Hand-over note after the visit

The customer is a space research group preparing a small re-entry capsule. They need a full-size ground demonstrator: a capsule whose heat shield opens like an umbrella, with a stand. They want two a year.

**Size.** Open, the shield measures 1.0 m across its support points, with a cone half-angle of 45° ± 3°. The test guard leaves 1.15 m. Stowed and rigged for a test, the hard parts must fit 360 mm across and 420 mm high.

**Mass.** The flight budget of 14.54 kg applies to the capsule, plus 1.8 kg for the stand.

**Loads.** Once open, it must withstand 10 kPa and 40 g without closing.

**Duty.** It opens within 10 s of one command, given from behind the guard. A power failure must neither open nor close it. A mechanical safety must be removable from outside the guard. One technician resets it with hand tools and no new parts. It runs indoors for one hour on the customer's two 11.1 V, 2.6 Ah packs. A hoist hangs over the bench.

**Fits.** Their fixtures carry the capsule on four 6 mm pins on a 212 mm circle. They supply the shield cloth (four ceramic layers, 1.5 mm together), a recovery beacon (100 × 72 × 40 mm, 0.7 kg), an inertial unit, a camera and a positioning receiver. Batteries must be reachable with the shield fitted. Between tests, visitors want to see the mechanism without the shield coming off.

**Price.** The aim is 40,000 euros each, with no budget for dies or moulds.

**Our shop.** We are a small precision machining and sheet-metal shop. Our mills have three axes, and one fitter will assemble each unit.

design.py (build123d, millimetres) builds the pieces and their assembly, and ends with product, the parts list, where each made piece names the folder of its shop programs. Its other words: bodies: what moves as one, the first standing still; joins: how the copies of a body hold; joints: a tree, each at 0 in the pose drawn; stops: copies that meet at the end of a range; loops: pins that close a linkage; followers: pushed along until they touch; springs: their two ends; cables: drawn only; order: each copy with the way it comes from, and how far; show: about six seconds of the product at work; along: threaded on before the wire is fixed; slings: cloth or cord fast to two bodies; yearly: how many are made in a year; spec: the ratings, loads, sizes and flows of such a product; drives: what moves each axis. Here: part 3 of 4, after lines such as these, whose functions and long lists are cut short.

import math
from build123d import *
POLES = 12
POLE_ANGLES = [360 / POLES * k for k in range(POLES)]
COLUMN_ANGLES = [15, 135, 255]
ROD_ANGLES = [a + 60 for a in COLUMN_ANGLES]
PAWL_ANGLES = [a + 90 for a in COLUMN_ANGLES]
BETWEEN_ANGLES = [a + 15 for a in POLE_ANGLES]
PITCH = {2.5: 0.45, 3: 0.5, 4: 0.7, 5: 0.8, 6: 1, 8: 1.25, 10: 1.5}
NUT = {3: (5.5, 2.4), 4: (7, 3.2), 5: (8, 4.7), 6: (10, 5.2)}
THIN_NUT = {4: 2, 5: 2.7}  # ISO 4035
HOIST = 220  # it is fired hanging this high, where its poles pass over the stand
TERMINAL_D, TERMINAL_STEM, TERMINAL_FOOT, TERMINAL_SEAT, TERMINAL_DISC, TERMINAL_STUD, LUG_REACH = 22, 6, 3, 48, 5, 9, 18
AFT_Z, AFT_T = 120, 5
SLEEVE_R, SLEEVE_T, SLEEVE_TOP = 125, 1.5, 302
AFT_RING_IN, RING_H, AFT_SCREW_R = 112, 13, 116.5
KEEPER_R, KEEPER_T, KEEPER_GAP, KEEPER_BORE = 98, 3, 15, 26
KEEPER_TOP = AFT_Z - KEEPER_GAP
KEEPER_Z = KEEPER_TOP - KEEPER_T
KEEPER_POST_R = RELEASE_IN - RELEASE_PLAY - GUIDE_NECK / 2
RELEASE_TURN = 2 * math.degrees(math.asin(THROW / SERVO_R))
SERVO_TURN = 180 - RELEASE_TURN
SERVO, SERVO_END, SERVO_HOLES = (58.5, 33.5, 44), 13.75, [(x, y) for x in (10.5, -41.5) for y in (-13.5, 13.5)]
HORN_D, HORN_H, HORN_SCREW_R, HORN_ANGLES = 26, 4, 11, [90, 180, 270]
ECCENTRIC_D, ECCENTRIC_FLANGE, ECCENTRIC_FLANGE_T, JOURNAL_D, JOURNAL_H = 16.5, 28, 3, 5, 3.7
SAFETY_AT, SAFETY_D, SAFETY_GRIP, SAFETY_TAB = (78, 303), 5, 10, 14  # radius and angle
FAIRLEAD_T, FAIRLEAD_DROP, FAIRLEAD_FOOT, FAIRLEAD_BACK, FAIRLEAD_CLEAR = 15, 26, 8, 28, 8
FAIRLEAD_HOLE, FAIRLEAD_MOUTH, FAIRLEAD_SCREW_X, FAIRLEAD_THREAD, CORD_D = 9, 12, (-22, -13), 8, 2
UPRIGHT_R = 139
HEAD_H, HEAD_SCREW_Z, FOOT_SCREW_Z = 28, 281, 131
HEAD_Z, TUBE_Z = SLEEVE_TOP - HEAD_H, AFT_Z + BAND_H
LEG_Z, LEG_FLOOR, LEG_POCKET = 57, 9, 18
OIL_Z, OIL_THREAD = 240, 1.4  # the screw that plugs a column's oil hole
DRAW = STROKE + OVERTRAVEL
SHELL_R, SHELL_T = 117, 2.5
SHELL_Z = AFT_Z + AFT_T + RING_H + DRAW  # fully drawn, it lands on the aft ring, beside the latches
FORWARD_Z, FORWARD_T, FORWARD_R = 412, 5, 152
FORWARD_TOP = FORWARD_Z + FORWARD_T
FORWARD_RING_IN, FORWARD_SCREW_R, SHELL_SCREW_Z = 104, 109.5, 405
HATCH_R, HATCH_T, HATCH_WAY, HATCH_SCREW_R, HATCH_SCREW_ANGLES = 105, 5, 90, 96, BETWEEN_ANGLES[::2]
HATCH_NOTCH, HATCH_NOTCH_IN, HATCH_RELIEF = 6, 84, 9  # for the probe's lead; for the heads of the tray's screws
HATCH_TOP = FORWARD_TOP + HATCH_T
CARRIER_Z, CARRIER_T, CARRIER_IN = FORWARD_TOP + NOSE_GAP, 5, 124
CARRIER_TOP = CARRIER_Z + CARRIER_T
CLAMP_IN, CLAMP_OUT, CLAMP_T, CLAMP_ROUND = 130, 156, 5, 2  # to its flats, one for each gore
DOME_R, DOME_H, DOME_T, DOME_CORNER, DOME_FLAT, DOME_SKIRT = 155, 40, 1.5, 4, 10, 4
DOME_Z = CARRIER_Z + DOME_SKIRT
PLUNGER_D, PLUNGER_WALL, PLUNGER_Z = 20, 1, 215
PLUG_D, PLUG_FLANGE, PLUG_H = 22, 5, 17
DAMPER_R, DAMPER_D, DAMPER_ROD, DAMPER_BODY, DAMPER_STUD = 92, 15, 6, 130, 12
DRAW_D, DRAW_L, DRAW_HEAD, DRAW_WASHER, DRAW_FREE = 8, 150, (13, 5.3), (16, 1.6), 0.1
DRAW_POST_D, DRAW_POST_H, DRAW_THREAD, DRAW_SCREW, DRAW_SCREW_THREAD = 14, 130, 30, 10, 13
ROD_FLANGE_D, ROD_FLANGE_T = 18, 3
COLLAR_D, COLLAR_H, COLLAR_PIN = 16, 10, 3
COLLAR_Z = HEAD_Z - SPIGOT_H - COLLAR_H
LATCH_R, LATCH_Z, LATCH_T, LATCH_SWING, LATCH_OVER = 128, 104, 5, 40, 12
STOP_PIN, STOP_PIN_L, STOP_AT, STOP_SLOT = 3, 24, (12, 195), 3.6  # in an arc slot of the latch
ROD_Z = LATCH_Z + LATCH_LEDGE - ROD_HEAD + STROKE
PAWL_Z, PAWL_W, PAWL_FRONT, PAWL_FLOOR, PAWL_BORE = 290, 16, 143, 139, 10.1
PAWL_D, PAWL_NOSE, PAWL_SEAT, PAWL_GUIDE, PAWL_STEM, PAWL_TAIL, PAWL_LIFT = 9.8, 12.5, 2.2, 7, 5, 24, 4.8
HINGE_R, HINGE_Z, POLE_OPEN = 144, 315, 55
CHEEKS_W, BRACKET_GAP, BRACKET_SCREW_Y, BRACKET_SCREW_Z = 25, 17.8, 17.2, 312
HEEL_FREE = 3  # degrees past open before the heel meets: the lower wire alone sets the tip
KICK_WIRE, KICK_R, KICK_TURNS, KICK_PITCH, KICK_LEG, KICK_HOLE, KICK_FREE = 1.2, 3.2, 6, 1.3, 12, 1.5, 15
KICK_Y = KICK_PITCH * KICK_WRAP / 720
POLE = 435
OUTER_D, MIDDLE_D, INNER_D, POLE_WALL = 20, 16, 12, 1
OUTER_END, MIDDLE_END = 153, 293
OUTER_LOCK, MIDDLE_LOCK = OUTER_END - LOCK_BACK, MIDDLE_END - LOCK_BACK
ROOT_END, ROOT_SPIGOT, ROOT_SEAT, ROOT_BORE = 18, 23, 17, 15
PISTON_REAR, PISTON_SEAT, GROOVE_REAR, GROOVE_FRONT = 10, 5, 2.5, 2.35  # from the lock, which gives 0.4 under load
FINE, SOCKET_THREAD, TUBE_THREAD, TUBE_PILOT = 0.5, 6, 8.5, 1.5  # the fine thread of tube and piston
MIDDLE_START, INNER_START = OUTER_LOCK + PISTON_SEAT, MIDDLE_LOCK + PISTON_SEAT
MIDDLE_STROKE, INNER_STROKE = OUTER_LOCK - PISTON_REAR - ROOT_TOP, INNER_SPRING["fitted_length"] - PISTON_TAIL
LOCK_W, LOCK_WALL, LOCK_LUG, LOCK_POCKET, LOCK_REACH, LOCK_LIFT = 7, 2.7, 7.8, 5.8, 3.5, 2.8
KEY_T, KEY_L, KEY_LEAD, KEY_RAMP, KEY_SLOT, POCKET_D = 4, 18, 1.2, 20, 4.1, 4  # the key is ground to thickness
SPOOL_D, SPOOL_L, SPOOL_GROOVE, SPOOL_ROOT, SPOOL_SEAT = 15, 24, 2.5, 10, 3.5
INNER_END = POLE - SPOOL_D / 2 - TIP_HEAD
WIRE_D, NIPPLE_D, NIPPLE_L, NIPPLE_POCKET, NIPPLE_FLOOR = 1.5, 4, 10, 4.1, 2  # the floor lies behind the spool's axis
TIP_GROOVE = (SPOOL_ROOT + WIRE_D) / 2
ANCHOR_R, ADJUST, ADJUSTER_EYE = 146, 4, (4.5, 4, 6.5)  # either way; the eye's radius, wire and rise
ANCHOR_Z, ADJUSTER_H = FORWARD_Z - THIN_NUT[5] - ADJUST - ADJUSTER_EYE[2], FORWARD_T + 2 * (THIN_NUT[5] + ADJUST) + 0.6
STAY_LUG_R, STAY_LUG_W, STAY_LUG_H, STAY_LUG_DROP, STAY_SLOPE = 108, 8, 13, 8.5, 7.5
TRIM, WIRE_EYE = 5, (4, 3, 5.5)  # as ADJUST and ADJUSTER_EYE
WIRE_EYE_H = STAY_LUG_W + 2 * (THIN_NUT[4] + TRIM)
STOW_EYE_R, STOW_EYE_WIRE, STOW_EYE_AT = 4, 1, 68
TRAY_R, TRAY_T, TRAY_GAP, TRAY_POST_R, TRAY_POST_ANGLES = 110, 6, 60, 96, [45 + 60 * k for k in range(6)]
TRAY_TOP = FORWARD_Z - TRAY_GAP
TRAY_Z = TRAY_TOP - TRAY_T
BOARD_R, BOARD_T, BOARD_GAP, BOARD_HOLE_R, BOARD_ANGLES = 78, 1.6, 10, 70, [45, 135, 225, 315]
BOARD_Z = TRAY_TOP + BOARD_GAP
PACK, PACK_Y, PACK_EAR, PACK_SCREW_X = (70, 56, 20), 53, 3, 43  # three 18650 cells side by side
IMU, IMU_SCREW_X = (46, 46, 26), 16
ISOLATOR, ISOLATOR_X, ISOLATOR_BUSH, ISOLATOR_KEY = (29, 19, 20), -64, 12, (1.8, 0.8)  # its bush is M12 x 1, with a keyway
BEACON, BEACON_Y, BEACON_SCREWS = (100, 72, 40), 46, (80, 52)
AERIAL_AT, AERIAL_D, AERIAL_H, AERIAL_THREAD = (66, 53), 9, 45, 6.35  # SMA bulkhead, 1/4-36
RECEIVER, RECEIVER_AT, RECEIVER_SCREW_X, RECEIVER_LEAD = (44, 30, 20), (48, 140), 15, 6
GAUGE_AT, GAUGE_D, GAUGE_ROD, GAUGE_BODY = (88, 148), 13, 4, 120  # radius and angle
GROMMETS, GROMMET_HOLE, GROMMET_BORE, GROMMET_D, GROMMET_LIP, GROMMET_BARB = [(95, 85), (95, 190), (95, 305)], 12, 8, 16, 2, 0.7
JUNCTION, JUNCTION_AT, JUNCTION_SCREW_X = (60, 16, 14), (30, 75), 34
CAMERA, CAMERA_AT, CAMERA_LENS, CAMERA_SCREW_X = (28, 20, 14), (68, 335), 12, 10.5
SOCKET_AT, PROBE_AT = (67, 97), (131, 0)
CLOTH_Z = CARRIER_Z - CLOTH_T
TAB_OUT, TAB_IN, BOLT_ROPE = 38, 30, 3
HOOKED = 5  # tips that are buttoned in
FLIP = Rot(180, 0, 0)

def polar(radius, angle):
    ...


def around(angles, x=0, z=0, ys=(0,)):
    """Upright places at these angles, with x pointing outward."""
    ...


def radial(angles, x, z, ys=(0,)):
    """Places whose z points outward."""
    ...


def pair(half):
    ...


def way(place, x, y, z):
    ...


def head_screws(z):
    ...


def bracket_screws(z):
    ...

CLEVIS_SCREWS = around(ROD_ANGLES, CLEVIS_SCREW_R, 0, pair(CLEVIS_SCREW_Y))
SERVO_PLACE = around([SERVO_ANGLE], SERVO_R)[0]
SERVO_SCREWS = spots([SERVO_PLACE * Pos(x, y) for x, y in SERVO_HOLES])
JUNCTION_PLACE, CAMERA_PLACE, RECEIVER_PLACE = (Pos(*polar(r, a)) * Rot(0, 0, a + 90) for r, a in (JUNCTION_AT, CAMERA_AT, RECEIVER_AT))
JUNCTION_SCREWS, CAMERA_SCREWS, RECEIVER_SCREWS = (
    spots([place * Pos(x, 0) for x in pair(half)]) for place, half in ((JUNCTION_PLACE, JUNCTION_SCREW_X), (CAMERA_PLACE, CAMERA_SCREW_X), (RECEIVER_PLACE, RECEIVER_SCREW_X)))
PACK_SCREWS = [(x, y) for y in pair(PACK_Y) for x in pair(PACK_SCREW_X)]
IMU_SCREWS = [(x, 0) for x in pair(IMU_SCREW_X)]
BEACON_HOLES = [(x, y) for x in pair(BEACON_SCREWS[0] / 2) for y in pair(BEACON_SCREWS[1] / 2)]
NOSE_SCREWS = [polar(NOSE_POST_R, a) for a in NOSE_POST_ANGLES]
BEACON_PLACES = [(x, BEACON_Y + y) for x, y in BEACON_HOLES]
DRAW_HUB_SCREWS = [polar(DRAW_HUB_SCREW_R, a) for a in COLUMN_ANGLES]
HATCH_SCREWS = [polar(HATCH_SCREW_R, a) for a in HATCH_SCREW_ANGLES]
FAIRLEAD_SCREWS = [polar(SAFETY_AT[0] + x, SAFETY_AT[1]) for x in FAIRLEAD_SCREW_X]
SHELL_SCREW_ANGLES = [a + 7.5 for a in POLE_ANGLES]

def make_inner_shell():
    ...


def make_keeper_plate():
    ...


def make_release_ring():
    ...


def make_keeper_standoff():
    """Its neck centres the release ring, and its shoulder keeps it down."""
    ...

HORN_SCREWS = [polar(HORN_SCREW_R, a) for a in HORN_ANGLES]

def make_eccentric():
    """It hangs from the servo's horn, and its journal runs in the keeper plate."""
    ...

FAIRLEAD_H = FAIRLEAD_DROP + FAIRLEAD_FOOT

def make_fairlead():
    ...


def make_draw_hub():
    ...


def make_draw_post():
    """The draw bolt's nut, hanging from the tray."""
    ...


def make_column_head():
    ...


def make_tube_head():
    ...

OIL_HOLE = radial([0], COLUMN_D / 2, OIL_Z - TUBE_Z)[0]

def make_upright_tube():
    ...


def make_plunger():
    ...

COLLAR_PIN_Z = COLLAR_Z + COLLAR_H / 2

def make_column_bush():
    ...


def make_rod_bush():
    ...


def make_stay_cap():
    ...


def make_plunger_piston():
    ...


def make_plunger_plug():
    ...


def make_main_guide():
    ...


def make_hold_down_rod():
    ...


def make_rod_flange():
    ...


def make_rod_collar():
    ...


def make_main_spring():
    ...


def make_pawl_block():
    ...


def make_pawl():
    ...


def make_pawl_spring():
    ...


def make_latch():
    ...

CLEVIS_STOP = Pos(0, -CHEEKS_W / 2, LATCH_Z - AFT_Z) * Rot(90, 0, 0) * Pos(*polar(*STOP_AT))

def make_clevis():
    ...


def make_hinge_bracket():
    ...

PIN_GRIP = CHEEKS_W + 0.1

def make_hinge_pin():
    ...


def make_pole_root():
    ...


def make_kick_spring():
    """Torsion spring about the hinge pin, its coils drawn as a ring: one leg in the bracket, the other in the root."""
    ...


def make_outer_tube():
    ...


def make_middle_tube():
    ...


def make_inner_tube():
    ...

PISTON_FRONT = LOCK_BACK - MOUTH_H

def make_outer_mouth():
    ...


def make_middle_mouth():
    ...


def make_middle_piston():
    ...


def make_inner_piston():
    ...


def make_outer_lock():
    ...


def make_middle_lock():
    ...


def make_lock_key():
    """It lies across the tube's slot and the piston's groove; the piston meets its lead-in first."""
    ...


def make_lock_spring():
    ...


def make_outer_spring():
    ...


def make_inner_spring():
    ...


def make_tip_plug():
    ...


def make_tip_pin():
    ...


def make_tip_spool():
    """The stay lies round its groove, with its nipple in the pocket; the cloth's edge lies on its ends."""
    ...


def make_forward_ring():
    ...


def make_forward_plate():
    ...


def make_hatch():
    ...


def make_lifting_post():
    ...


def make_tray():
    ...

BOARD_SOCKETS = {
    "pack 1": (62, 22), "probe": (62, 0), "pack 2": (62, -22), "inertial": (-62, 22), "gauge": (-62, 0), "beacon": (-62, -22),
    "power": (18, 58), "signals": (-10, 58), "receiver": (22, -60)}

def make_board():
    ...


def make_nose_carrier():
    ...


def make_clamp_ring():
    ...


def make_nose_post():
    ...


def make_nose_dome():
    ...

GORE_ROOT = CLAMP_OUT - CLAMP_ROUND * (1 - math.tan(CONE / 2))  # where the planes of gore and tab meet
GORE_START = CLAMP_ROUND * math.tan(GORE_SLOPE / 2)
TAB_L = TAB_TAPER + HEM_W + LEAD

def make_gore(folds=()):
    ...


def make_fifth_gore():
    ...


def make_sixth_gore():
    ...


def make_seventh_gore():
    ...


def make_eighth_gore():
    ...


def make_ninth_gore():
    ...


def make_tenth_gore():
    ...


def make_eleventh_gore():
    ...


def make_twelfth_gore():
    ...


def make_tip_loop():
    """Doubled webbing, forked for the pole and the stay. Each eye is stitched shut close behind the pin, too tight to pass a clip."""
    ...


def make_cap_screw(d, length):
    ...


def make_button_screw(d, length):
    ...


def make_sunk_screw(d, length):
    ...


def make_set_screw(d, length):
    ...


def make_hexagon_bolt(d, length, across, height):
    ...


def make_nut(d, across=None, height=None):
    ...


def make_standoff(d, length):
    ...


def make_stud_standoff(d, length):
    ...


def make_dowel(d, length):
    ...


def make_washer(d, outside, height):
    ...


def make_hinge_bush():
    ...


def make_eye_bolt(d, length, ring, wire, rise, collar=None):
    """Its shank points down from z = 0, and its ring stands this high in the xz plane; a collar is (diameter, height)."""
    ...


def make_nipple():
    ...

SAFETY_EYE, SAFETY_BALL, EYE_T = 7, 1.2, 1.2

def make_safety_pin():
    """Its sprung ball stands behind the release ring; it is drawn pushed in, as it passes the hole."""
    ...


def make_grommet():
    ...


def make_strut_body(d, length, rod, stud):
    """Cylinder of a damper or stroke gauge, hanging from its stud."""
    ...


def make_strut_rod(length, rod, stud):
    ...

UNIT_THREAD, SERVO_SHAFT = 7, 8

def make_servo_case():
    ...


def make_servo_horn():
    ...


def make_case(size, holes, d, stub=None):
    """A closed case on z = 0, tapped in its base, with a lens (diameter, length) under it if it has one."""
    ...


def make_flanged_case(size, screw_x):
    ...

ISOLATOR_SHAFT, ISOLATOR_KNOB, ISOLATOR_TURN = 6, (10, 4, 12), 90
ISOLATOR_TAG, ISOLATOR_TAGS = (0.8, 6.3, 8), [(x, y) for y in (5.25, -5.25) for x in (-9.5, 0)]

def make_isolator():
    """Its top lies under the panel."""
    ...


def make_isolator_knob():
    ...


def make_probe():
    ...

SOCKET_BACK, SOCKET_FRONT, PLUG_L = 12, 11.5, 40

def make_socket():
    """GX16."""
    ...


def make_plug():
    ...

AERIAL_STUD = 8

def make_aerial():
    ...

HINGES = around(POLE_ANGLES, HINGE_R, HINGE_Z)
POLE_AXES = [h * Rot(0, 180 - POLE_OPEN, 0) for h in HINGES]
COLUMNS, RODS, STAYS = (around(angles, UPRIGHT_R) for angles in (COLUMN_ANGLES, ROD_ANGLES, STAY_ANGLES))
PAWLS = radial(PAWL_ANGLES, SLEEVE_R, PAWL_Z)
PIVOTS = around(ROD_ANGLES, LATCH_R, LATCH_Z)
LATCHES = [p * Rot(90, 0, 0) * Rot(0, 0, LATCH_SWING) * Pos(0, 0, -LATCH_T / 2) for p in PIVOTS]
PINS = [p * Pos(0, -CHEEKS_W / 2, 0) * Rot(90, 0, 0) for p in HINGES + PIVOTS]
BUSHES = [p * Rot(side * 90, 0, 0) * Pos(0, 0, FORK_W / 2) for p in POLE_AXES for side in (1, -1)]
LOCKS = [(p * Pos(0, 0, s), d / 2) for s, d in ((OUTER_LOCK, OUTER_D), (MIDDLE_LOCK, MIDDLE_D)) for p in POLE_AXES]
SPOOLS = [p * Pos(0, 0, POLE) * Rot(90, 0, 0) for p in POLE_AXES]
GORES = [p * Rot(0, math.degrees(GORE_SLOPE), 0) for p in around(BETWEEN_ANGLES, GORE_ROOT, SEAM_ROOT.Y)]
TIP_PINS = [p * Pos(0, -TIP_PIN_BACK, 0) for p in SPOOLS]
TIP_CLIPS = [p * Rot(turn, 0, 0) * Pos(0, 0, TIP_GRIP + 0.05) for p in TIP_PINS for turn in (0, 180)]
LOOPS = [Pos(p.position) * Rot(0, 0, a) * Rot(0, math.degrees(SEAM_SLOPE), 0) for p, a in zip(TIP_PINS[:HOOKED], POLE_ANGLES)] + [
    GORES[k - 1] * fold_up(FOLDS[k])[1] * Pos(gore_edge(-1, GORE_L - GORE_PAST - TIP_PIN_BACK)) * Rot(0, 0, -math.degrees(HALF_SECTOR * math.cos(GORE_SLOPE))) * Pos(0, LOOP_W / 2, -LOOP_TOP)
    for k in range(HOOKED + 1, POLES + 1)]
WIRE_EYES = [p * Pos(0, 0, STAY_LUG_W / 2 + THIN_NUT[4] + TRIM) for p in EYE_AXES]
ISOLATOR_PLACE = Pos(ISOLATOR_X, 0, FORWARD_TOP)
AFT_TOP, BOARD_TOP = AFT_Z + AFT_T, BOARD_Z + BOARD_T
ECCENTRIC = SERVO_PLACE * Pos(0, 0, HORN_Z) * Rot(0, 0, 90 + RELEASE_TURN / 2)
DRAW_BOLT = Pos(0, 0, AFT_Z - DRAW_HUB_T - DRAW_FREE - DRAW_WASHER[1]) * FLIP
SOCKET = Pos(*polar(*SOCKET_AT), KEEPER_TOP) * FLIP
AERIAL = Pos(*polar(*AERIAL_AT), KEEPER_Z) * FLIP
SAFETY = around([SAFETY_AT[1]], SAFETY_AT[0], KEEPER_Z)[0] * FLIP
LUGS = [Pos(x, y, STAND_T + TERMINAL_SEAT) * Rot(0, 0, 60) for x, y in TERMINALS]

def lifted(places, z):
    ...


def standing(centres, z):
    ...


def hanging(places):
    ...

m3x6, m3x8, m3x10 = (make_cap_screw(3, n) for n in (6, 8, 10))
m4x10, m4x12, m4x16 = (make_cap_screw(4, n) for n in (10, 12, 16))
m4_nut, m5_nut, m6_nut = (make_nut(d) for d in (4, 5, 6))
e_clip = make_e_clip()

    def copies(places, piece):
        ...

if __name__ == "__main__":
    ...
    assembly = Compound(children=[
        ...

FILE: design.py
        *copies([p * OIL_HOLE for p in lifted(COLUMNS, TUBE_Z)], make_hexagon_bolt(3, OIL_THREAD, NUT[3][0], 2)),  # Oil screw
        *copies(lifted(RODS + STAYS, TUBE_Z), make_upright_tube()),  # Upright tube
        *copies(lifted(COLUMNS, HEAD_Z), make_column_head()),  # Column head
        *copies(lifted(RODS + STAYS, HEAD_Z), make_tube_head()),  # Tube head
        *copies(head_screws(HEAD_SCREW_Z), m4x12),  # Head screw
        *copies(lifted(COLUMNS, SLEEVE_TOP), make_column_bush()),  # Column bush
        *copies(lifted(RODS, SLEEVE_TOP), make_rod_bush()),  # Rod bush
        *copies(lifted(STAYS, SLEEVE_TOP), make_stay_cap()),  # Stay cap
        *copies(lifted(COLUMNS, LEG_Z + LEG_FLOOR), make_main_guide()),  # Main guide
        *copies(hanging(lifted(COLUMNS, LEG_Z)), make_sunk_screw(5, 16)),  # Guide screw
        *copies(lifted(COLUMNS, LEG_Z + LEG_FLOOR), make_main_spring()),  # Main spring
        *copies(lifted(COLUMNS, PLUNGER_Z), make_plunger()),  # Plunger
        *copies(lifted(COLUMNS, PLUNGER_Z), make_plunger_piston()),  # Plunger piston
        *copies(lifted(COLUMNS, FORWARD_Z), make_plunger_plug()),  # Plunger plug
        *copies(lifted(RODS, ROD_Z), make_hold_down_rod()),  # Hold-down rod
        *copies(lifted(RODS, FORWARD_Z - ROD_FLANGE_T), make_rod_flange()),  # Rod flange
        *copies(lifted(RODS, COLLAR_Z), make_rod_collar()),  # Rod collar
        *copies(radial(ROD_ANGLES, UPRIGHT_R - 7, COLLAR_PIN_Z), make_dowel(COLLAR_PIN, 14)),  # Collar pin
        *copies(lifted(COLUMNS + RODS, FORWARD_TOP), make_cap_screw(5, 12)),  # Rod screw
        *copies(around(PAWL_ANGLES, UPRIGHT_R, HEAD_Z), make_pawl_block()),  # Pawl block
        *copies(PAWLS, make_pawl()),  # Pawl
        *copies(lifted(PAWLS, PAWL_SEAT), make_pawl_spring()),  # Pawl spring
        *copies(radial(PAWL_ANGLES, PAWL_FRONT, PAWL_Z), m5_nut),  # Pawl nut
        *copies(around(ROD_ANGLES, LATCH_R, AFT_Z), make_clevis()),  # Clevis
        *copies(lifted(CLEVIS_SCREWS, AFT_TOP), m4x12),  # Clevis screw
        *copies(LATCHES, make_latch()),  # Latch
        *copies([p * CLEVIS_STOP * Pos(0, 0, -(CHEEKS_W + STOP_PIN_L) / 2) for p in around(ROD_ANGLES, LATCH_R, AFT_Z)], make_dowel(STOP_PIN, STOP_PIN_L)),  # Stop pin
        *copies(HINGES, make_hinge_bracket()),  # Hinge bracket
        *copies(bracket_screws(BRACKET_SCREW_Z), m3x10),  # Bracket screw
        *copies(PINS, make_hinge_pin()),  # Hinge pin
        *copies(lifted(PINS, -PIN_GRIP - 0.65), e_clip),  # Pin clip
        *copies(BUSHES, make_hinge_bush()),  # Hinge bush
        *copies(HINGES, make_kick_spring()),  # Kick spring
        *copies(POLE_AXES, make_pole_root()),  # Pole root
        *copies(lifted(POLE_AXES, ROOT_SEAT), make_outer_spring()),  # Outer spring
        *copies(lifted(POLE_AXES, MIDDLE_START), make_inner_spring()),  # Inner spring
        *copies(lifted(POLE_AXES, ROOT_END), make_outer_tube()),  # Outer tube
        *copies(lifted(POLE_AXES, OUTER_END), make_outer_mouth()),  # Outer mouth
        *copies(lifted(POLE_AXES, OUTER_LOCK), make_outer_lock()),  # Outer lock
        *copies(lifted(POLE_AXES, MIDDLE_START), make_middle_tube()),  # Middle tube
        *copies(lifted(POLE_AXES, OUTER_LOCK), make_middle_piston()),  # Middle piston
        *copies(lifted(POLE_AXES, MIDDLE_END), make_middle_mouth()),  # Middle mouth
        *copies(lifted(POLE_AXES, MIDDLE_LOCK), make_middle_lock()),  # Middle lock
        *copies([p * Pos(LOCK_REACH - r, 0, KEY_T / 2) * Rot(0, 0, -90) * FLIP for p, r in LOCKS], make_lock_key()),  # Lock key
        *copies([p * Pos(r, 0, 0) * Rot(0, 90, 0) for p, r in LOCKS], make_lock_spring()),  # Lock spring
        *copies(lifted(POLE_AXES, INNER_START), make_inner_tube()),  # Inner tube
        *copies(lifted(POLE_AXES, MIDDLE_LOCK), make_inner_piston()),  # Inner piston
        *copies(lifted(POLE_AXES, INNER_END), make_tip_plug()),  # Tip plug
        *copies(SPOOLS, make_tip_spool()),  # Tip spool
        *copies(TIP_PINS, make_tip_pin()),  # Tip pin
        *copies(TIP_CLIPS, e_clip),  # Tip clip
        *copies(lifted(POLE_AXES, POLE - NIPPLE_FLOOR), make_nipple()),  # Stay nipple
        *copies(lifted(SPOOLS, SPOOL_L / 2), make_set_screw(3, 10)),  # Nipple screw
        *copies(hanging(around(POLE_ANGLES, ANCHOR_R, FORWARD_Z - THIN_NUT[5] - ADJUST)), make_eye_bolt(5, ADJUSTER_H, *ADJUSTER_EYE)),  # Wire adjuster
        *copies(around(POLE_ANGLES, ANCHOR_R, FORWARD_TOP) + hanging(around(POLE_ANGLES, ANCHOR_R, FORWARD_Z)), make_nut(5, height=THIN_NUT[5])),  # Adjuster nut
        Pos(0, 0, KEEPER_Z) * make_keeper_plate(),  # Keeper plate-1
        *copies(around(COLUMN_ANGLES, KEEPER_POST_R, KEEPER_TOP), make_keeper_standoff()),  # Keeper standoff
        *copies(around(COLUMN_ANGLES, KEEPER_POST_R, AFT_TOP) + hanging(around(COLUMN_ANGLES, KEEPER_POST_R, KEEPER_Z)), m4x10),  # Keeper screw
        Pos(0, 0, KEEPER_TOP) * Rot(0, 0, RELEASE_TURN) * make_release_ring(),  # Release ring-1
        SAFETY * make_safety_pin(),  # Safety pin-1
        SAFETY * Rot(-90, 0, 0) * Pos(0, 0, -FAIRLEAD_T / 2) * make_fairlead(),  # Fairlead-1
        *copies(standing(FAIRLEAD_SCREWS, KEEPER_TOP), m3x10),  # Fairlead screw

        Pos(0, 0, AFT_TOP) * SERVO_PLACE * make_servo_case(),  # Servo case-1
        ECCENTRIC * make_servo_horn(),  # Servo horn-1
        *copies(hanging(standing(SERVO_SCREWS, AFT_Z)), make_cap_screw(2.5, 10)),  # Servo screw
        ECCENTRIC * make_eccentric(),  # Eccentric-1
        *copies([ECCENTRIC * p for p in hanging(standing(HORN_SCREWS, -ECCENTRIC_FLANGE_T))], make_cap_screw(2.5, 6)),  # Horn screw
        Pos(0, 0, AFT_TOP) * JUNCTION_PLACE * make_flanged_case(JUNCTION, JUNCTION_SCREW_X),  # Junction block-1
        *copies(standing(JUNCTION_SCREWS, AFT_TOP + PACK_EAR), m3x8),  # Junction screw
        Pos(0, 0, KEEPER_TOP) * CAMERA_PLACE * make_case(CAMERA, [(x, 0) for x in pair(CAMERA_SCREW_X)], 3, (CAMERA_LENS, 6)),  # Camera-1
        *copies(hanging(standing(CAMERA_SCREWS, KEEPER_Z)), m3x8),  # Camera screw
        Pos(0, 0, KEEPER_Z) * RECEIVER_PLACE * FLIP * make_case(RECEIVER, [(x, 0) for x in pair(RECEIVER_SCREW_X)], 3),  # Receiver-1
        *copies(standing(RECEIVER_SCREWS, KEEPER_TOP), m3x8),  # Receiver screw
        AERIAL * make_aerial(),  # Beacon aerial-1
        Pos(*polar(*AERIAL_AT), KEEPER_TOP) * make_nut(AERIAL_THREAD, 8, 2),  # Aerial nut-1
        SOCKET * make_socket(),  # Ground socket-1
        SOCKET * Pos(0, 0, KEEPER_T) * make_nut(16, 18, 2),  # Socket nut-1
        SOCKET * make_plug(),  # Ground plug-1
        Pos(0, 0, AFT_Z) * make_draw_hub(),  # Draw hub-1
        *copies(standing(DRAW_HUB_SCREWS, AFT_TOP), m3x10),  # Hub screw
        DRAW_BOLT * make_hexagon_bolt(DRAW_D, DRAW_L, *DRAW_HEAD),  # Draw bolt-1
        DRAW_BOLT * FLIP * make_washer(DRAW_D, *DRAW_WASHER),  # Draw washer-1
        Pos(0, 0, TRAY_Z - DRAW_POST_H) * make_draw_post(),  # Draw post-1
        Pos(0, 0, TRAY_TOP) * make_button_screw(DRAW_SCREW, 16),  # Post screw-1
        Pos(0, 0, SHELL_Z) * make_inner_shell(),  # Inner shell-1
        Pos(0, 0, FORWARD_Z - RING_H) * make_forward_ring(),  # Forward ring-1
        *copies(radial(SHELL_SCREW_ANGLES, SHELL_R, SHELL_SCREW_Z), make_button_screw(3, 8)),  # Shell screw
        Pos(0, 0, FORWARD_Z) * make_forward_plate(),  # Forward plate-1
        *copies(around(BETWEEN_ANGLES, FORWARD_SCREW_R, FORWARD_TOP), m4x12),  # Forward screw
        *copies(around(TRAY_POST_ANGLES, TRAY_POST_R, TRAY_TOP), make_standoff(4, TRAY_GAP)),  # Tray standoff
        *copies(around(TRAY_POST_ANGLES, TRAY_POST_R, FORWARD_TOP) + hanging(around(TRAY_POST_ANGLES, TRAY_POST_R, TRAY_Z)), m4x12),  # Tray screw
        Pos(0, 0, TRAY_Z) * make_tray(),  # Tray-1
        *copies(standing([polar(*g) for g in GROMMETS], TRAY_Z), make_grommet()),  # Grommet
        *copies(around(BOARD_ANGLES, BOARD_HOLE_R, TRAY_TOP), make_stud_standoff(3, BOARD_GAP)),  # Board standoff
        *copies(around(BOARD_ANGLES, BOARD_HOLE_R, BOARD_TOP), m3x6),  # Board screw
        Pos(0, 0, BOARD_Z) * make_board(),  # Board-1
        Pos(0, 0, FORWARD_TOP) * make_hatch(),  # Hatch-1
        *copies(standing(HATCH_SCREWS, HATCH_TOP), m4x10),  # Hatch screw
        *copies(hanging(standing([(0, y) for y in pair(PACK_Y)], FORWARD_TOP)), make_flanged_case(PACK, PACK_SCREW_X)),  # Battery pack
        *copies(hanging(standing(PACK_SCREWS, FORWARD_TOP - PACK_EAR)), m3x8),  # Pack screw
        ISOLATOR_PLACE * make_isolator(),  # Isolator-1
        ISOLATOR_PLACE * make_isolator_knob(),  # Isolator knob-1
        ISOLATOR_PLACE * Pos(0, 0, HATCH_T) * make_nut(ISOLATOR_BUSH, 14, 2.5),  # Isolator nut-1
        Pos(0, 0, FORWARD_TOP) * FLIP * make_case(IMU, IMU_SCREWS, 3),  # Inertial unit-1
        *copies(standing(IMU_SCREWS, HATCH_TOP), m3x10),  # Inertial screw
        Pos(0, BEACON_Y, TRAY_Z) * FLIP * make_case(BEACON, BEACON_HOLES, 4),  # Beacon-1
        *copies(standing(BEACON_PLACES, TRAY_TOP), m4x12),  # Beacon screw
        *copies(around(COLUMN_ANGLES, DAMPER_R, TRAY_Z), make_strut_body(DAMPER_D, DAMPER_BODY, DAMPER_ROD, 6)),  # Damper tube
        *copies(around(COLUMN_ANGLES, DAMPER_R, AFT_TOP), make_strut_rod(DAMPER_BODY, DAMPER_ROD, 6)),  # Damper rod
        *copies(around(COLUMN_ANGLES, DAMPER_R, TRAY_TOP) + hanging(around(COLUMN_ANGLES, DAMPER_R, AFT_Z)), m6_nut),  # Damper nut
        Pos(*polar(*GAUGE_AT), TRAY_Z) * make_strut_body(GAUGE_D, GAUGE_BODY, GAUGE_ROD, 4),  # Gauge body-1
        Pos(*polar(*GAUGE_AT), AFT_TOP) * make_strut_rod(GAUGE_BODY, GAUGE_ROD, 4),  # Gauge rod-1
        *copies([Pos(*polar(*GAUGE_AT), TRAY_TOP), Pos(*polar(*GAUGE_AT), AFT_Z) * FLIP], m4_nut),  # Gauge nut
        *copies(standing(NOSE_SCREWS, FORWARD_TOP), make_nose_post()),  # Nose post
        *copies(hanging(standing(NOSE_SCREWS, FORWARD_Z)), make_cap_screw(4, 25)),  # Nose screw
        Pos(0, 0, CARRIER_Z) * make_nose_carrier(),  # Nose carrier-1
        Pos(*polar(*PROBE_AT), CARRIER_TOP) * make_probe(),  # Temperature probe-1
        Pos(0, 0, DOME_Z) * make_nose_dome(),  # Nose dome-1
        Pos(0, 0, HATCH_TOP) * make_lifting_post(),  # Lifting post-1
        Pos(0, 0, FORWARD_TOP) * FLIP * make_sunk_screw(6, 16),  # Lifting screw-1
        Pos(0, 0, DOME_Z + DOME_H + DOME_T) * make_button_screw(6, 12),  # Dome screw-1
        Pos(0, 0, CLOTH_Z - CLAMP_T) * make_clamp_ring(),  # Clamp ring-1
        *copies(GORES[:HOOKED - 1], make_gore()),  # Gore
        GORES[4] * make_fifth_gore(),  # Fifth gore-1
        GORES[5] * make_sixth_gore(),  # Sixth gore-1
        GORES[6] * make_seventh_gore(),  # Seventh gore-1
        GORES[7] * make_eighth_gore(),  # Eighth gore-1
        GORES[8] * make_ninth_gore(),  # Ninth gore-1
        GORES[9] * make_tenth_gore(),  # Tenth gore-1
        GORES[10] * make_eleventh_gore(),  # Eleventh gore-1
        GORES[11] * make_twelfth_gore(),  # Twelfth gore-1
        *copies(LOOPS, make_tip_loop()),  # Tip loop
    ])


# ---------------------------------------------------------------- the product

def at(place, x=0, y=0, z=0):
    return list((place * Pos(x, y, z)).position)


def run(name, last, first=1):
    return [f"{name}-{k}" for k in range(first, last + 1)]


def of(k, *names):
    return [f"{name}-{k}" for name in names]


def made(names, material, finish, **more):
    return {name: {"folder": name.lower().replace(" ", "_").replace("-", "_"), "material": material, "finish": finish, **more} for name in names}


def standard(size, *names):
    return {name: {"bought": size, "finish": "stainless steel"} for name in names}


def unit(name, finish, grams, *threads, **more):
    return {"bought": name, "finish": finish, "grams": grams, **({"threads": list(threads)} if threads else {}), **more}


def thread(d, z0, z1, x=0, y=0, male=False, pitch=None):
    return {"male": male, "d": d, "pitch": pitch or PITCH[d], "from": [x, y, z0], "to": [x, y, z1]}


def base_threads(d, holes):
    return [thread(d, 0, UNIT_THREAD, x, y) for x, y in holes]


def standoff(d, length, grams):
    deep = min(length / 2, 3 * d)
    ends = [thread(d, 0, length)] if 2 * deep == length else [thread(d, 0, deep), thread(d, length, length - deep)]
    return unit(f"hexagon standoff M{d} x {length}, female, aluminium", "aluminium", grams, *ends)


THROWN_BACK = [f"{nth} gore" for nth in ("Fifth", "Sixth", "Seventh", "Eighth", "Ninth", "Tenth", "Eleventh", "Twelfth")]
SHIELD = run("Gore", HOOKED - 1) + of(1, *THROWN_BACK)
ALUMINIUM, SHEET, STAINLESS = "aluminium 6061-T6", "aluminium 5052-H32", "stainless steel 303"
DAMPER = "gas spring 6/15, stroke 70, 200 N, oil-damped over its whole stroke, 10 N s/mm, M6 studs"
GAUGE = "linear potentiometer, stroke 75, 5 k"
SWITCH = "rotary isolating switch with detent, M12 bush, two poles, 10 A 30 V"
SERVO_NAME = "bus servo 11.1 V, 9.2 N m and 4 A stalled, 28 rpm"

PIECES = {
    **made(["Stand plate", "Fairlead"], "acetal (POM)", "black plastic"),
    **made(["Sleeve", "Aft band", "Nose dome"], SHEET, "polished aluminium"),
    **made(["Aft plate", "Aft ring", "Hinge ring", "Lifting post", "Forward plate", "Forward ring", "Hatch", "Tray", "Nose carrier", "Nose post", "Clamp ring"], ALUMINIUM, "aluminium"),
    **made(["Leg", "Tube foot", "Column head", "Tube head", "Stay cap", "Main guide", "Pawl block", "Clevis", "Hinge bracket"], ALUMINIUM, "aluminium"),
    **made(["Outer lock", "Middle lock", "Tip plug", "Tip spool", "Stay lug", "Draw hub"], ALUMINIUM, "aluminium"),
    **made(["Column tube", "Upright tube", "Inner shell"], ALUMINIUM, "polished aluminium"),
    **made(["Pole root", "Keeper plate"], ALUMINIUM, "hard anodised aluminium"),
    **made(["Outer tube"], "titanium grade 2", "polished titanium"),
    **made(["Middle tube"], "titanium grade 2", "polished titanium", threads=[thread(MIDDLE_D, TUBE_PILOT, TUBE_THREAD, male=True, pitch=FINE)]),
    **made(["Inner tube"], "titanium grade 2", "polished titanium", threads=[thread(INNER_D, TUBE_PILOT, TUBE_THREAD, male=True, pitch=FINE)]),
    **made(["Middle piston"], "phosphor bronze", "bronze", threads=[thread(MIDDLE_D, PISTON_FRONT, PISTON_FRONT - SOCKET_THREAD, pitch=FINE)]),
    **made(["Inner piston"], "phosphor bronze", "bronze", threads=[thread(INNER_D, PISTON_FRONT, PISTON_FRONT - SOCKET_THREAD, pitch=FINE)]),
    **made(["Outer mouth", "Middle mouth", "Plunger piston", "Eccentric"], "phosphor bronze", "bronze"),
    **made(["Column bush", "Rod bush"], "phosphor bronze", "tin"),
    **made(["Terminal post", "Plunger plug", "Draw post"], "brass C360", "brass"),
    **made(["Stand post", "Hold-down rod", "Rod flange", "Rod collar", "Keeper standoff"], STAINLESS, "stainless steel"),
    **made(["Plunger"], "stainless steel 304", "stainless steel"),
    **made(["Latch", "Pawl", "Hinge pin", "Tip pin", "Lock key"], "stainless steel 420", "stainless steel"),
    **made(["Release ring"], "wear steel 450 HB", "dark grey paint"),
    **made(["Main spring", "Outer spring", "Inner spring", "Pawl spring", "Lock spring", "Kick spring"], "spring steel", "steel"),
    **made(["Tip loop", "Gore", *THROWN_BACK], "fabric", "#c9c9c6 fabric"),
    **made(["Board"], "FR4", "green"),
    **standard("ISO4762 M2.5x6", "Horn screw"),
    **standard("ISO4762 M2.5x10", "Servo screw"),
    **standard("ISO4762 M3x6", "Board screw"),
    **standard("ISO4762 M3x8", "Junction screw", "Camera screw", "Pack screw", "Receiver screw"),
    **standard("ISO4762 M3x10", "Bracket screw", "Inertial screw", "Hub screw", "Fairlead screw"),
    **standard("ISO4762 M4x10", "Keeper screw", "Lug screw", "Hatch screw"),
    **standard("ISO4762 M4x12", "Aft screw", "Beacon screw", "Head screw", "Clevis screw", "Forward screw", "Tray screw"),
    "Foot screw": {"bought": "ISO4762 M4x16", "finish": "blackened steel"},
    **standard("ISO4762 M4x25", "Nose screw"),
    **standard("ISO4762 M5x12", "Rod screw"),
    **standard("ISO4017 M8x150", "Draw bolt"),
    **standard("ISO7089 M8", "Draw washer"),
    **standard("ISO10642 M3x16", "Terminal screw"),
    **standard("ISO10642 M5x16", "Guide screw"),
    **standard("ISO10642 M6x16", "Lifting screw"),
    **standard("ISO10642 M6x20", "Stand screw"),
    **standard("ISO7380 M3x8", "Shell screw"),
    **standard("ISO7380 M3x10", "Band screw"),
    **standard("ISO7380 M6x12", "Dome screw"),
    **standard("ISO7380 M10x16", "Post screw"),
    **standard("ISO4026 M3x10", "Nipple screw"),
    **standard("ISO4035 M4", "Eye nut"),
    **standard("ISO4035 M5", "Adjuster nut"),
    **standard("ISO4032 M4", "Gauge nut"),
    **standard("ISO4032 M5", "Pawl nut"),
    **standard("ISO4032 M6", "Damper nut"),
    **standard("ISO2338 3x14", "Collar pin"),
    **standard("ISO2338 3x24", "Stop pin"),
    **standard("DIN6799 3.2", "Pin clip", "Tip clip"),
    "Tray standoff": standoff(4, TRAY_GAP, 6),
    "Board standoff": unit("hexagon standoff M3 x 10, male and female, aluminium", "aluminium", 0.6, thread(3, BOARD_GAP, BOARD_GAP - 6), thread(3, 0, -6, male=True)),
    "Hinge bush": unit("flanged plain bush 4 x 5.5 x 4, flange 9.5, high-strength plastic, 150 MPa", "dark grey plastic", 0.12),
    "Wire eye": unit("eye bolt M4 x 22, eye 5, stainless A2", "stainless steel", 3.5, thread(4, 0, -WIRE_EYE_H, male=True)),
    "Wire adjuster": unit("eye bolt M5 x 19, eye 5, stainless A2", "stainless steel", 5.5, thread(5, 0, -ADJUSTER_H, male=True)),
    "Stay nipple": unit("swaged barrel nipple 4 x 10 for 1.5 wire rope", "stainless steel", 0.9),
    "Lifting eye": unit("eye bolt M6, 75 kg, stainless A2", "stainless steel", 45, thread(6, 0, -13, male=True)),
    "Safety pin": unit("detent pin 5 x 6.5, stainless, 12 kN double shear", "stainless steel", 3.5),
    "Oil screw": unit("screw plug M3, short, with hexagon head", "stainless steel", 0.5, thread(3, 0, -OIL_THREAD, male=True)),
    "Terminal lug": unit("crimp ring terminal M5", "tin", 1.4, material="copper"),
    "Terminal nut": unit("flat knurled nut M5, 20 x 5", "brass", 10, thread(5, 0, 5), material="brass C360"),
    "Grommet": unit("push-in rubber grommet for a 12 mm hole, 12 x 8, 6 mm panel", "black rubber", 1, material="rubber", flexible=True),
    "Damper tube": unit(DAMPER, "black paint", 80, thread(6, 0, DAMPER_STUD, male=True)),
    "Damper rod": unit(DAMPER, "chrome", 30, thread(6, 0, -DAMPER_STUD, male=True)),
    "Gauge body": unit(GAUGE, "aluminium", 35, thread(4, 0, DAMPER_STUD, male=True)),
    "Gauge rod": unit(GAUGE, "chrome", 15, thread(4, 0, -DAMPER_STUD, male=True)),
    "Servo case": unit(SERVO_NAME, "#a02020 paint", 155, *base_threads(2.5, SERVO_HOLES)),
    "Servo horn": unit(SERVO_NAME, "aluminium", 10, *[thread(2.5, 0, HORN_H - 0.2, x, y) for x, y in HORN_SCREWS]),
    "Junction block": unit("pluggable terminal block, 16 way, keyed, 8 A", "grey plastic", 24),
    "Isolator": unit(SWITCH, "black plastic", 23, thread(ISOLATOR_BUSH, 0, ISOLATOR_BUSH, male=True, pitch=1)),
    "Isolator knob": unit(SWITCH, "red plastic", 3),
    "Isolator nut": unit("panel nut M12 x 1", "chrome", 1.2, thread(ISOLATOR_BUSH, 0, 2.5, pitch=1)),
    "Camera": unit("video module with lens, 5 V 0.2 A", "black plastic", 18, *base_threads(3, [(x, 0) for x in pair(CAMERA_SCREW_X)])),
    "Ground socket": unit("GX16 panel socket, 8 pins, 125 V, 5 A", "chrome", 11, thread(16, 0, SOCKET_FRONT, male=True, pitch=1)),
    "Socket nut": unit("panel nut M16 x 1", "chrome", 1.5, thread(16, 0, 2, pitch=1)),
    "Ground plug": unit("GX16 cable plug, 8 contacts, 200 V, 5 A", "chrome", 21, thread(16, 5.5, SOCKET_FRONT, pitch=1)),
    "Beacon aerial": unit("stub aerial 868 MHz on an SMA bulkhead", "black rubber", 8, thread(AERIAL_THREAD, 0, -AERIAL_STUD, male=True, pitch=0.706)),
    "Aerial nut": unit("panel nut 1/4-36", "brass", 0.5, thread(AERIAL_THREAD, 0, 2, pitch=0.706)),
    "Battery pack": unit("lithium-ion pack 11.1 V 2.6 Ah with protection and thermistor", "#7a4a9a plastic", 155),
    "Inertial unit": unit("inertial measurement unit 5 V 0.1 A", "#c8a878 paint", 110, *base_threads(3, IMU_SCREWS)),
    "Beacon": unit("recovery beacon 868 MHz, 12 V 0.5 A", "#e07820 paint", 700, *base_threads(4, BEACON_HOLES)),
    "Receiver": unit("positioning receiver with patch aerial, 5 V 0.05 A", "grey paint", 60, *base_threads(3, [(x, 0) for x in pair(RECEIVER_SCREW_X)])),
    "Temperature probe": unit("thermistor probe M4, 10 k", "stainless steel", 2, thread(4, 0, -CARRIER_T, male=True)),
}

TWELVE, THREE = range(1, POLES + 1), (1, 2, 3)

BODIES = {
    "stand": ["Stand plate-1", *run("Stand post", 4), *run("Stand screw", 4), *[copy for k in (1, 2) for copy in of(k, "Terminal post", "Terminal screw", "Terminal lug", "Terminal nut")]],
    "sleeve": [
        *of(1, "Sleeve", "Aft band", "Aft plate", "Aft ring", "Hinge ring", "Keeper plate", "Lifting eye", "Servo case", "Junction block", "Camera", "Receiver"),
        *of(1, "Beacon aerial", "Aerial nut", "Ground socket", "Socket nut", "Ground plug", "Gauge rod", "Draw hub", "Fairlead"), "Gauge nut-2",
        *[copy for k in THREE for copy in of(k, "Leg", "Column tube", "Oil screw", "Column head", "Column bush", "Rod bush", "Stay cap", "Main guide", "Guide screw", "Main spring")],
        *[copy for k in THREE for copy in of(k, "Pawl block", "Pawl spring", "Clevis", "Stop pin", "Keeper standoff", "Damper rod", "Hub screw")],
        *[copy for k in TWELVE for copy in of(k, "Hinge bracket", "Kick spring", "Aft screw", "Band screw", "Stay lug", "Lug screw", "Wire eye")],
        *run("Tube foot", 6), *run("Upright tube", 6), *run("Tube head", 6), *run("Foot screw", 18), *run("Head screw", 24), *run("Clevis screw", 6), *run("Bracket screw", 24),
        *run("Hinge pin", 15), *run("Pin clip", 15), *run("Keeper screw", 6), *run("Servo screw", 4), *run("Junction screw", 2), *run("Camera screw", 2), *run("Receiver screw", 2),
        *run("Damper nut", 6, 4), *run("Eye nut", 24), *run("Fairlead screw", 2)],
    "nose": [
        *of(1, "Inner shell", "Forward ring", "Forward plate", "Tray", "Board", "Inertial unit", "Beacon", "Gauge body", "Gauge nut", "Draw post", "Post screw"),
        *of(1, "Hatch", "Isolator", "Isolator nut"), *run("Hatch screw", 6),
        *of(1, "Nose carrier", "Temperature probe", "Nose dome", "Lifting post", "Lifting screw", "Dome screw", "Clamp ring"), *SHIELD,
        *[copy for k in THREE for copy in of(k, "Plunger", "Plunger piston", "Plunger plug", "Hold-down rod", "Rod flange", "Rod collar", "Collar pin", "Damper tube", "Damper nut", "Grommet")],
        *[copy for k in TWELVE for copy in of(k, "Wire adjuster", "Shell screw", "Forward screw", "Tray screw", "Nose post", "Nose screw")],
        *run("Rod screw", 6), *run("Adjuster nut", 24), *run("Tray standoff", 6), *run("Board standoff", 4), *run("Board screw", 4), *run("Battery pack", 2), *run("Pack screw", 4),
        *run("Inertial screw", 2), *run("Beacon screw", 4), *run("Tip loop", POLES, HOOKED + 1)],
    **{f"pole {k}": of(k, "Pole root", "Outer spring", "Outer tube", "Outer mouth", "Lock spring") + run("Hinge bush", 2 * k, 2 * k - 1) for k in TWELVE},
    **{f"middle {k}": of(k, "Middle tube", "Middle piston", "Middle mouth", "Inner spring") + of(POLES + k, "Lock spring") for k in TWELVE},
    **{f"inner {k}": of(k, "Inner tube", "Inner piston", "Tip plug", "Tip pin", "Tip spool", "Stay nipple", "Nipple screw") + run("Tip clip", 2 * k, 2 * k - 1) + of(k, "Tip loop") * (k <= HOOKED)
       for k in TWELVE},
    **{f"outer lock {k}": of(k, "Outer lock", "Lock key") for k in TWELVE},
    **{f"middle lock {k}": of(k, "Middle lock") + of(POLES + k, "Lock key") for k in TWELVE},
    **{f"pawl {k}": of(k, "Pawl", "Pawl nut") for k in THREE},
    **{f"latch {k}": of(k, "Latch") for k in THREE},
    "eccentric": [*of(1, "Servo horn", "Eccentric"), *run("Horn screw", 3)],
    "release ring": ["Release ring-1"],
    "safety pin": ["Safety pin-1"],
    "draw bolt": of(1, "Draw bolt", "Draw washer"),
    "isolator": ["Isolator knob-1"],
}

# Bonds are epoxy. Every thread, the pistons' too, is set with medium thread-locker, except the draw bolt, the nuts of pawls and stays,
# the screws of dome and hatch, and the lifting eye.
BONDED = [("Pole root", "Outer tube"), ("Outer tube", "Outer mouth"), ("Middle tube", "Middle mouth"), ("Inner tube", "Tip plug"), ("Tip plug", "Tip spool"), ("Tip pin", "Tip plug")]
JOINS = [
    *[[*of(k, *two), "glue"] for k in TWELVE for two in BONDED],
    *[[f"Hinge bush-{2 * k - side}", f"Pole root-{k}", "press"] for k in TWELVE for side in (0, 1)],
    *[[*of(k, "Lock key", "Outer lock"), "glue"] for k in TWELVE],
    *[[f"Lock key-{POLES + k}", f"Middle lock-{k}", "glue"] for k in TWELVE],
    *[[*of(k, "Plunger", other), "glue"] for k in THREE for other in ("Plunger piston", "Plunger plug")],
    *[[*of(k, *two), "press"] for k in THREE for two in (("Column bush", "Column head"), ("Rod bush", "Tube head"), ("Collar pin", "Hold-down rod"), ("Stop pin", "Clevis"))],
    *[[f"Stay cap-{k}", f"Tube head-{3 + k}", "press"] for k in THREE],
    *[[gore, other, "sew"] for k, gore in enumerate(SHIELD) for other in (SHIELD[k - 1], f"Tip loop-{k + 1}")],
    *[[f"Grommet-{k}", "Tray-1", "snap"] for k in THREE],
]


def joint(name, kind, on, moves, place, axis, travel, **more):
    return {"name": name, "type": kind, "on": on, "moves": moves, "at": at(place), "axis": way(place, *axis), "range": travel, **more}


def stop(name, value, a, b):
    return {"joint": name, "at": value, "between": [a, b]}


def spring(copy, body, place, other, other_place):
    return {"copy": copy, "from": [body, at(place)], "to": [other, at(other_place)]}


def unlocked(k):
    return {f"outer lock {k}": LOCK_LIFT, f"middle lock {k}": LOCK_LIFT}


def retracted(k):
    return {f"middle tube {k}": -MIDDLE_STROKE, f"inner tube {k}": -INNER_STROKE}


def on_all(setting):
    return {name: value for k in TWELVE for name, value in setting(k).items()}


X, Y, Z, BELOW = (1, 0, 0), (0, 1, 0), (0, 0, 1), (0, 0, -1)
PAWLS_OUT = {f"pawl {k}": PAWL_LIFT for k in THREE}
PIN_OUT, DRAW_TURN = SAFETY_GRIP + 5, 360 * DRAW / PITCH[DRAW_D]
FOLDED = {**PAWLS_OUT, **on_all(unlocked), **on_all(retracted), **on_all(lambda k: {f"hinge {k}": POLE_OPEN})}
JOINTS = [
    joint("hoist", "slide", "stand", "sleeve", Pos(0, 0, AFT_Z), Z, [0, HOIST], comes_out=True),  # it rests on the stand's posts
    joint("slider", "slide", "sleeve", "nose", Pos(0, 0, SLEEVE_TOP), Z, [-DRAW, 0], after=FOLDED),
    joint("draw bolt", "screw", "nose", "draw bolt", Pos(0, 0, AFT_Z), Z, [0, DRAW_TURN], pitch=PITCH[DRAW_D], after={**FOLDED, "slider": -DRAW}),
    joint("safety pin", "slide", "sleeve", "safety pin", SAFETY, Z, [0, PIN_OUT], comes_out=True, holds_by=["Safety pin-1", "Release ring-1"]),
    joint("isolator", "hinge", "nose", "isolator", ISOLATOR_PLACE, Z, [0, ISOLATOR_TURN], holds_by=of(1, "Isolator knob", "Isolator")),
    joint("release", "hinge", "sleeve", "eccentric", ECCENTRIC, Z, [0, SERVO_TURN], after={"safety pin": PIN_OUT}),
    joint("release ring", "hinge", "sleeve", "release ring", Pos(0, 0, KEEPER_TOP), Z, [-RELEASE_TURN, 0], after={"safety pin": PIN_OUT})]
STOPS = [
    stop("hoist", 0, "Aft plate-1", "Stand post-1"), stop("slider", -DRAW, "Inner shell-1", "Aft ring-1"), stop("slider", 0, "Rod collar-1", "Tube head-1")]
SPRINGS = []
for k, hinge, pole in zip(TWELVE, HINGES, POLE_AXES):
    JOINTS += [
        joint(f"hinge {k}", "hinge", "sleeve", f"pole {k}", hinge, Y, [-HEEL_FREE, POLE_OPEN], after={**unlocked(k), **retracted(k)}),
        joint(f"middle tube {k}", "slide", f"pole {k}", f"middle {k}", pole * Pos(0, 0, OUTER_END), Z, [-MIDDLE_STROKE, 0], after=unlocked(k)),
        joint(f"inner tube {k}", "slide", f"middle {k}", f"inner {k}", pole * Pos(0, 0, MIDDLE_END), Z, [-INNER_STROKE, 0], after=unlocked(k)),
        joint(f"outer lock {k}", "slide", f"pole {k}", f"outer lock {k}", pole * Pos(0, 0, OUTER_LOCK), (-1, 0, 0), [0, LOCK_LIFT]),
        joint(f"middle lock {k}", "slide", f"middle {k}", f"middle lock {k}", pole * Pos(0, 0, MIDDLE_LOCK), (-1, 0, 0), [0, LOCK_LIFT])]
    STOPS += [
        *[stop(f"hinge {k}", end, *of(k, "Pole root", "Hinge bracket")) for end in (-HEEL_FREE, POLE_OPEN)],
        stop(f"middle tube {k}", 0, *of(k, "Middle piston", "Outer mouth")), stop(f"middle tube {k}", -MIDDLE_STROKE, *of(k, "Middle piston", "Pole root")),
        stop(f"inner tube {k}", 0, *of(k, "Inner piston", "Middle mouth")), stop(f"inner tube {k}", -INNER_STROKE, *of(k, "Inner piston", "Middle piston")),
        *[stop(f"{stage.lower()} lock {k}", end, *of(k, f"{stage} lock", f"{stage} tube")) for stage in ("Outer", "Middle") for end in (0, LOCK_LIFT)]]
    SPRINGS += [
        spring(f"Kick spring-{k}", "sleeve", hinge * Pos(-KICK_LEG, -KICK_Y, KICK_R), f"pole {k}", pole * Pos(-KICK_R, KICK_Y, KICK_LEG)),
        spring(f"Outer spring-{k}", f"pole {k}", pole * Pos(0, 0, ROOT_SEAT), f"middle {k}", pole * Pos(0, 0, OUTER_LOCK - PISTON_REAR)),
        spring(f"Inner spring-{k}", f"middle {k}", pole * Pos(0, 0, MIDDLE_START), f"inner {k}", pole * Pos(0, 0, MIDDLE_LOCK - PISTON_REAR)),
        spring(f"Lock spring-{k}", f"pole {k}", pole * Pos(OUTER_D / 2, 0, OUTER_LOCK), f"outer lock {k}", pole * Pos(OUTER_D / 2 + LOCK_POCKET, 0, OUTER_LOCK)),
        spring(f"Lock spring-{POLES + k}", f"middle {k}", pole * Pos(MIDDLE_D / 2, 0, MIDDLE_LOCK), f"middle lock {k}", pole * Pos(MIDDLE_D / 2 + LOCK_POCKET, 0, MIDDLE_LOCK))]
for k, column, pawl, pivot in zip(THREE, COLUMNS, PAWLS, PIVOTS):
    JOINTS += [
        joint(f"pawl {k}", "slide", "sleeve", f"pawl {k}", pawl, Z, [0, PAWL_LIFT]),
        joint(f"latch {k}", "hinge", "sleeve", f"latch {k}", pivot, Y, [0, LATCH_SWING + LATCH_OVER])]
    STOPS += [
        stop(f"pawl {k}", 0, *of(k, "Pawl nut", "Pawl block")), stop(f"pawl {k}", PAWL_LIFT, *of(k, "Pawl", "Pawl block")),
        *[stop(f"latch {k}", end, *of(k, "Latch", "Stop pin")) for end in (0, LATCH_SWING + LATCH_OVER)]]
    SPRINGS += [
        spring(f"Main spring-{k}", "sleeve", column * Pos(0, 0, LEG_Z + LEG_FLOOR), "nose", column * Pos(0, 0, FORWARD_Z - PLUG_H)),
        spring(f"Pawl spring-{k}", "sleeve", pawl * Pos(0, 0, PAWL_FLOOR - SLEEVE_R), f"pawl {k}", pawl * Pos(0, 0, PAWL_SEAT))]


def cable(d, finish, *points):
    """Each point is a body, a place and a direction."""
    return {"d": d, "finish": finish, "through": [[body, list(place), list(Vector(direction).normalized())] for body, place, direction in points]}


def rope(body, eye, radius, other, end):
    """From the side of an eye that faces the end."""
    line = Vector(end) - Vector(eye)
    return cable(WIRE_D, "stainless steel", (body, Vector(eye) + line.normalized() * radius, line), (other, end, line))


def stay(k, pole):
    """The upper run, the turn round the spool, the lower run and its stow eye; the thimbles are left off."""
    tip, angle, under = pole * Pos(0, 0, POLE), POLE_ANGLES[k - 1], POLE_OPEN + STAY_SLOPE
    turn = [(f"inner {k}", at(tip * Rot(0, a, 0), z=TIP_GROOVE), way(tip * Rot(0, a, 0), *X)) for a in (-82, 0, under)]
    eye = tip * Rot(0, under, 0) * Pos(STOW_EYE_AT, 0, TIP_GROOVE - STOW_EYE_R)
    return [
        rope("nose", (*polar(ANCHOR_R, angle), ANCHOR_Z), ADJUSTER_EYE[0], *turn[0][:2]), cable(WIRE_D, "stainless steel", *turn),
        rope("sleeve", at(WIRE_EYES[k - 1], z=WIRE_EYE[2]), WIRE_EYE[0], *turn[-1][:2]),
        cable(STOW_EYE_WIRE, "stainless steel", *[(f"inner {k}", at(eye * Rot(0, a, 0), z=STOW_EYE_R), way(eye * Rot(0, a, 0), *X)) for a in range(0, 361, 90)])]


def to_board(socket):
    return "nose", (*BOARD_SOCKETS[socket], BOARD_TOP), BELOW


def through_grommet(k, aside=0):
    x, y = polar(*GROMMETS[k - 1])
    return [("nose", (x, y + aside, z), Z) for z in (TRAY_Z - GROMMET_LIP, TRAY_TOP + BOARD_GAP)]


def at_lug(k, aside, sense):
    return "stand", at(LUGS[k - 1], LUG_REACH, aside, 1.5), way(LUGS[k - 1], sense, 0, 0)


def from_junction(x):
    return "sleeve", at(JUNCTION_PLACE, x, 0, AFT_TOP + JUNCTION[2]), Z

def pack_leads(side, socket, tags):
    """Plus through one pole of the isolator, and minus straight to the plug; both are long enough to lift the hatch out."""
    feed, onward = (at(ISOLATOR_PLACE, x, y + side * ISOLATOR_TAG[1] / 2, -ISOLATOR[2] - ISOLATOR_TAG[2] / 2) for x, y in tags)
    plus, minus = (("nose", (-PACK[0] / 2, side * (PACK_Y - y), PACK_LEAD_Z), (-1, 0, 0)) for y in (16, 11))
    x, y = BOARD_SOCKETS[socket]

    def bow(aside):
        return [("nose", (-10, side * (72 + aside), BOW_Z), X), ("nose", (x - 8 + aside, side * 48, BOW_Z), (0.5, -side, 0)), ("nose", (x, y + side * aside, BOARD_TOP), BELOW)]

    return [
        cable(2, "red rubber", plus, ("nose", feed, (0, -side, 0))),
        cable(2, "red rubber", ("nose", onward, (0, side, 0)), ("nose", (-56, side * 40, BOW_Z + 2), (0.5, side, 0)), *bow(-2)),
        cable(2, "black rubber", minus, ("nose", (-54, side * 58, BOW_Z + 8), (0.2, side, -0.8)), *bow(2))]


# Electrics. The firing box is a cabinet of its own, at the end of a 5 m lead: arming key, lamp, stop button, fire button, charger and USB.
#   That lead has eight cores of 0.14 mm2, and carries no load's current.
# Pack rail, 11.1 V, 5 A: each pack's lead goes through a pole of the isolator, its own resettable fuse and a diode; the two then share
#   one 5 A blade fuse. The charger, 1 A, reaches each pack through another diode, which lets nothing back into the lead.
# Control line, 11.1 V, 0.1 A: from the pack rail through a 0.5 A resettable fuse, by the signal harness, the junction block and the
#   ground socket to the key. The key lights the lamp and works the board's arming relay. Behind the key, the stop button and the fire button,
#   which must be held down, work the release relay.
# Armed rail, 11.1 V, 0.7 A, from the arming relay through a 1.1 A resettable fuse: feeds the beacon (0.5 A, its own lead) and the regulator.
# 5 V rail, 0.4 A, from the board's regulator: controller, memory and pressure sensor; inertial unit, stroke gauge and temperature probe,
#   each by its own lead to a socket of the board; the camera by the signal harness, the receiver by a third harness, each through the junction block.
# Release rail, 11.1 V, 4 A: through both relays, and by the power harness (0.75 mm2) and the junction block to the servo, which has 10.4 V at work
#   and 10 V stalled. The controller senses this rail, and commands the servo by the signal harness. Without current the ring stays as it is.
# The socket's last three poles are the controller's serial line and reset, for its program and its log. The stand's terminals are for earthing only.
PACK_LEAD_Z, BOW_Z = FORWARD_TOP - 12, FORWARD_TOP - 28
PLUG_END, CORD_WAY, LEAD_NOTCH = at(SOCKET, z=PLUG_L), Vector(-150, -131, -60).normalized(), polar(HATCH_NOTCH_IN + HATCH_NOTCH / 2, PROBE_AT[1])
BOLT_ROPE_AT = (GORE_ROOT - GORE_START - TAB_L, CLOTH_Z - BOLT_ROPE / 2)
CABLES = [
    *[part for k, pole in zip(TWELVE, POLE_AXES) for part in stay(k, pole)],
    cable(BOLT_ROPE, "white cord", *[("nose", at(p), way(p, *Y)) for p in around(BETWEEN_ANGLES + BETWEEN_ANGLES[:1], *BOLT_ROPE_AT, pair(TAB_IN - 2))[:-1]]),
    # the safety pin is drawn from afar; of its cord only the fall is drawn
    cable(CORD_D, "light grey cord", ("safety pin", at(SAFETY, z=SAFETY_EYE + 3), BELOW), ("sleeve", Vector(at(SAFETY, z=FAIRLEAD_H)) + CORD_WAY * 4, CORD_WAY + BELOW),
          ("sleeve", Vector(at(SAFETY, z=FAIRLEAD_H + 4)) + CORD_WAY * 24, CORD_WAY), ("stand", (-34, -133, 45), CORD_WAY), ("stand", (-111, -200, 2), CORD_WAY + (0, 0, -0.5))),
    *pack_leads(1, "pack 1", ISOLATOR_TAGS[:2]), *pack_leads(-1, "pack 2", ISOLATOR_TAGS[2:]),
    cable(3, "black rubber", ("nose", (IMU[0] / 2, -12, PACK_LEAD_Z), X), ("nose", (46, 4, BOW_Z + 6), (0, 1, -0.4)), ("nose", (10, 32, BOW_Z), (-1, 0.1, 0)),
          ("nose", (-42, 26, BOW_Z - 4), (-1, -0.2, -0.2)), to_board("inertial")),
    cable(2, "white rubber", ("nose", (PROBE_AT[0] - 4, 0, CARRIER_TOP + 2), (-1, 0, 0)), *[("nose", (*LEAD_NOTCH, z), BELOW) for z in (HATCH_TOP, FORWARD_Z)], to_board("probe")),
    cable(3, "black rubber", ("nose", (-BEACON[0] / 2, 18, TRAY_Z - 30), (-1, -0.6, 0)), *through_grommet(2, -1.8), ("nose", (-78, -20, BOARD_TOP + 15), X), to_board("beacon")),
    cable(3, "black rubber", ("nose", (polar(*GAUGE_AT)[0], polar(*GAUGE_AT)[1] - GAUGE_D / 2, TRAY_Z - 22), (0, -1, 0)), *through_grommet(2, 1.8), ("nose", (-78, -7, BOARD_TOP + 17), (1, 0.5, 0)), to_board("gauge")),
    # what runs from the sleeve to the nose hangs in a bow that takes up the stroke
    *[cable(3.5, colour, from_junction(x), ("sleeve", (x0, 45, 195), (0, 1, 0.3)), ("nose", (polar(*GROMMETS[0])[0] + aside, 97, TRAY_Z - 70), Z),
            *[(body, (px + aside, py, pz), Z) for body, (px, py, pz), _ in through_grommet(1)], ("nose", (sx, 76, BOARD_TOP + 18), (0, -1, 0)), to_board(socket))
      for colour, x, x0, aside, sx, socket in (("red rubber", -6, 40, 2, 15, "power"), ("black rubber", 0, -25, -2, -4, "signals"))],
    cable(3, "black rubber", ("sleeve", at(RECEIVER_PLACE, z=KEEPER_Z), Z), ("sleeve", (-31, 43, KEEPER_TOP + 9), (0.4, 1, 0)), ("sleeve", (-19, 70, AFT_TOP + 2), Z),
          ("sleeve", (-18, 53, AFT_TOP + 32), (0, -1, 0)), (*from_junction(26)[:2], BELOW)),
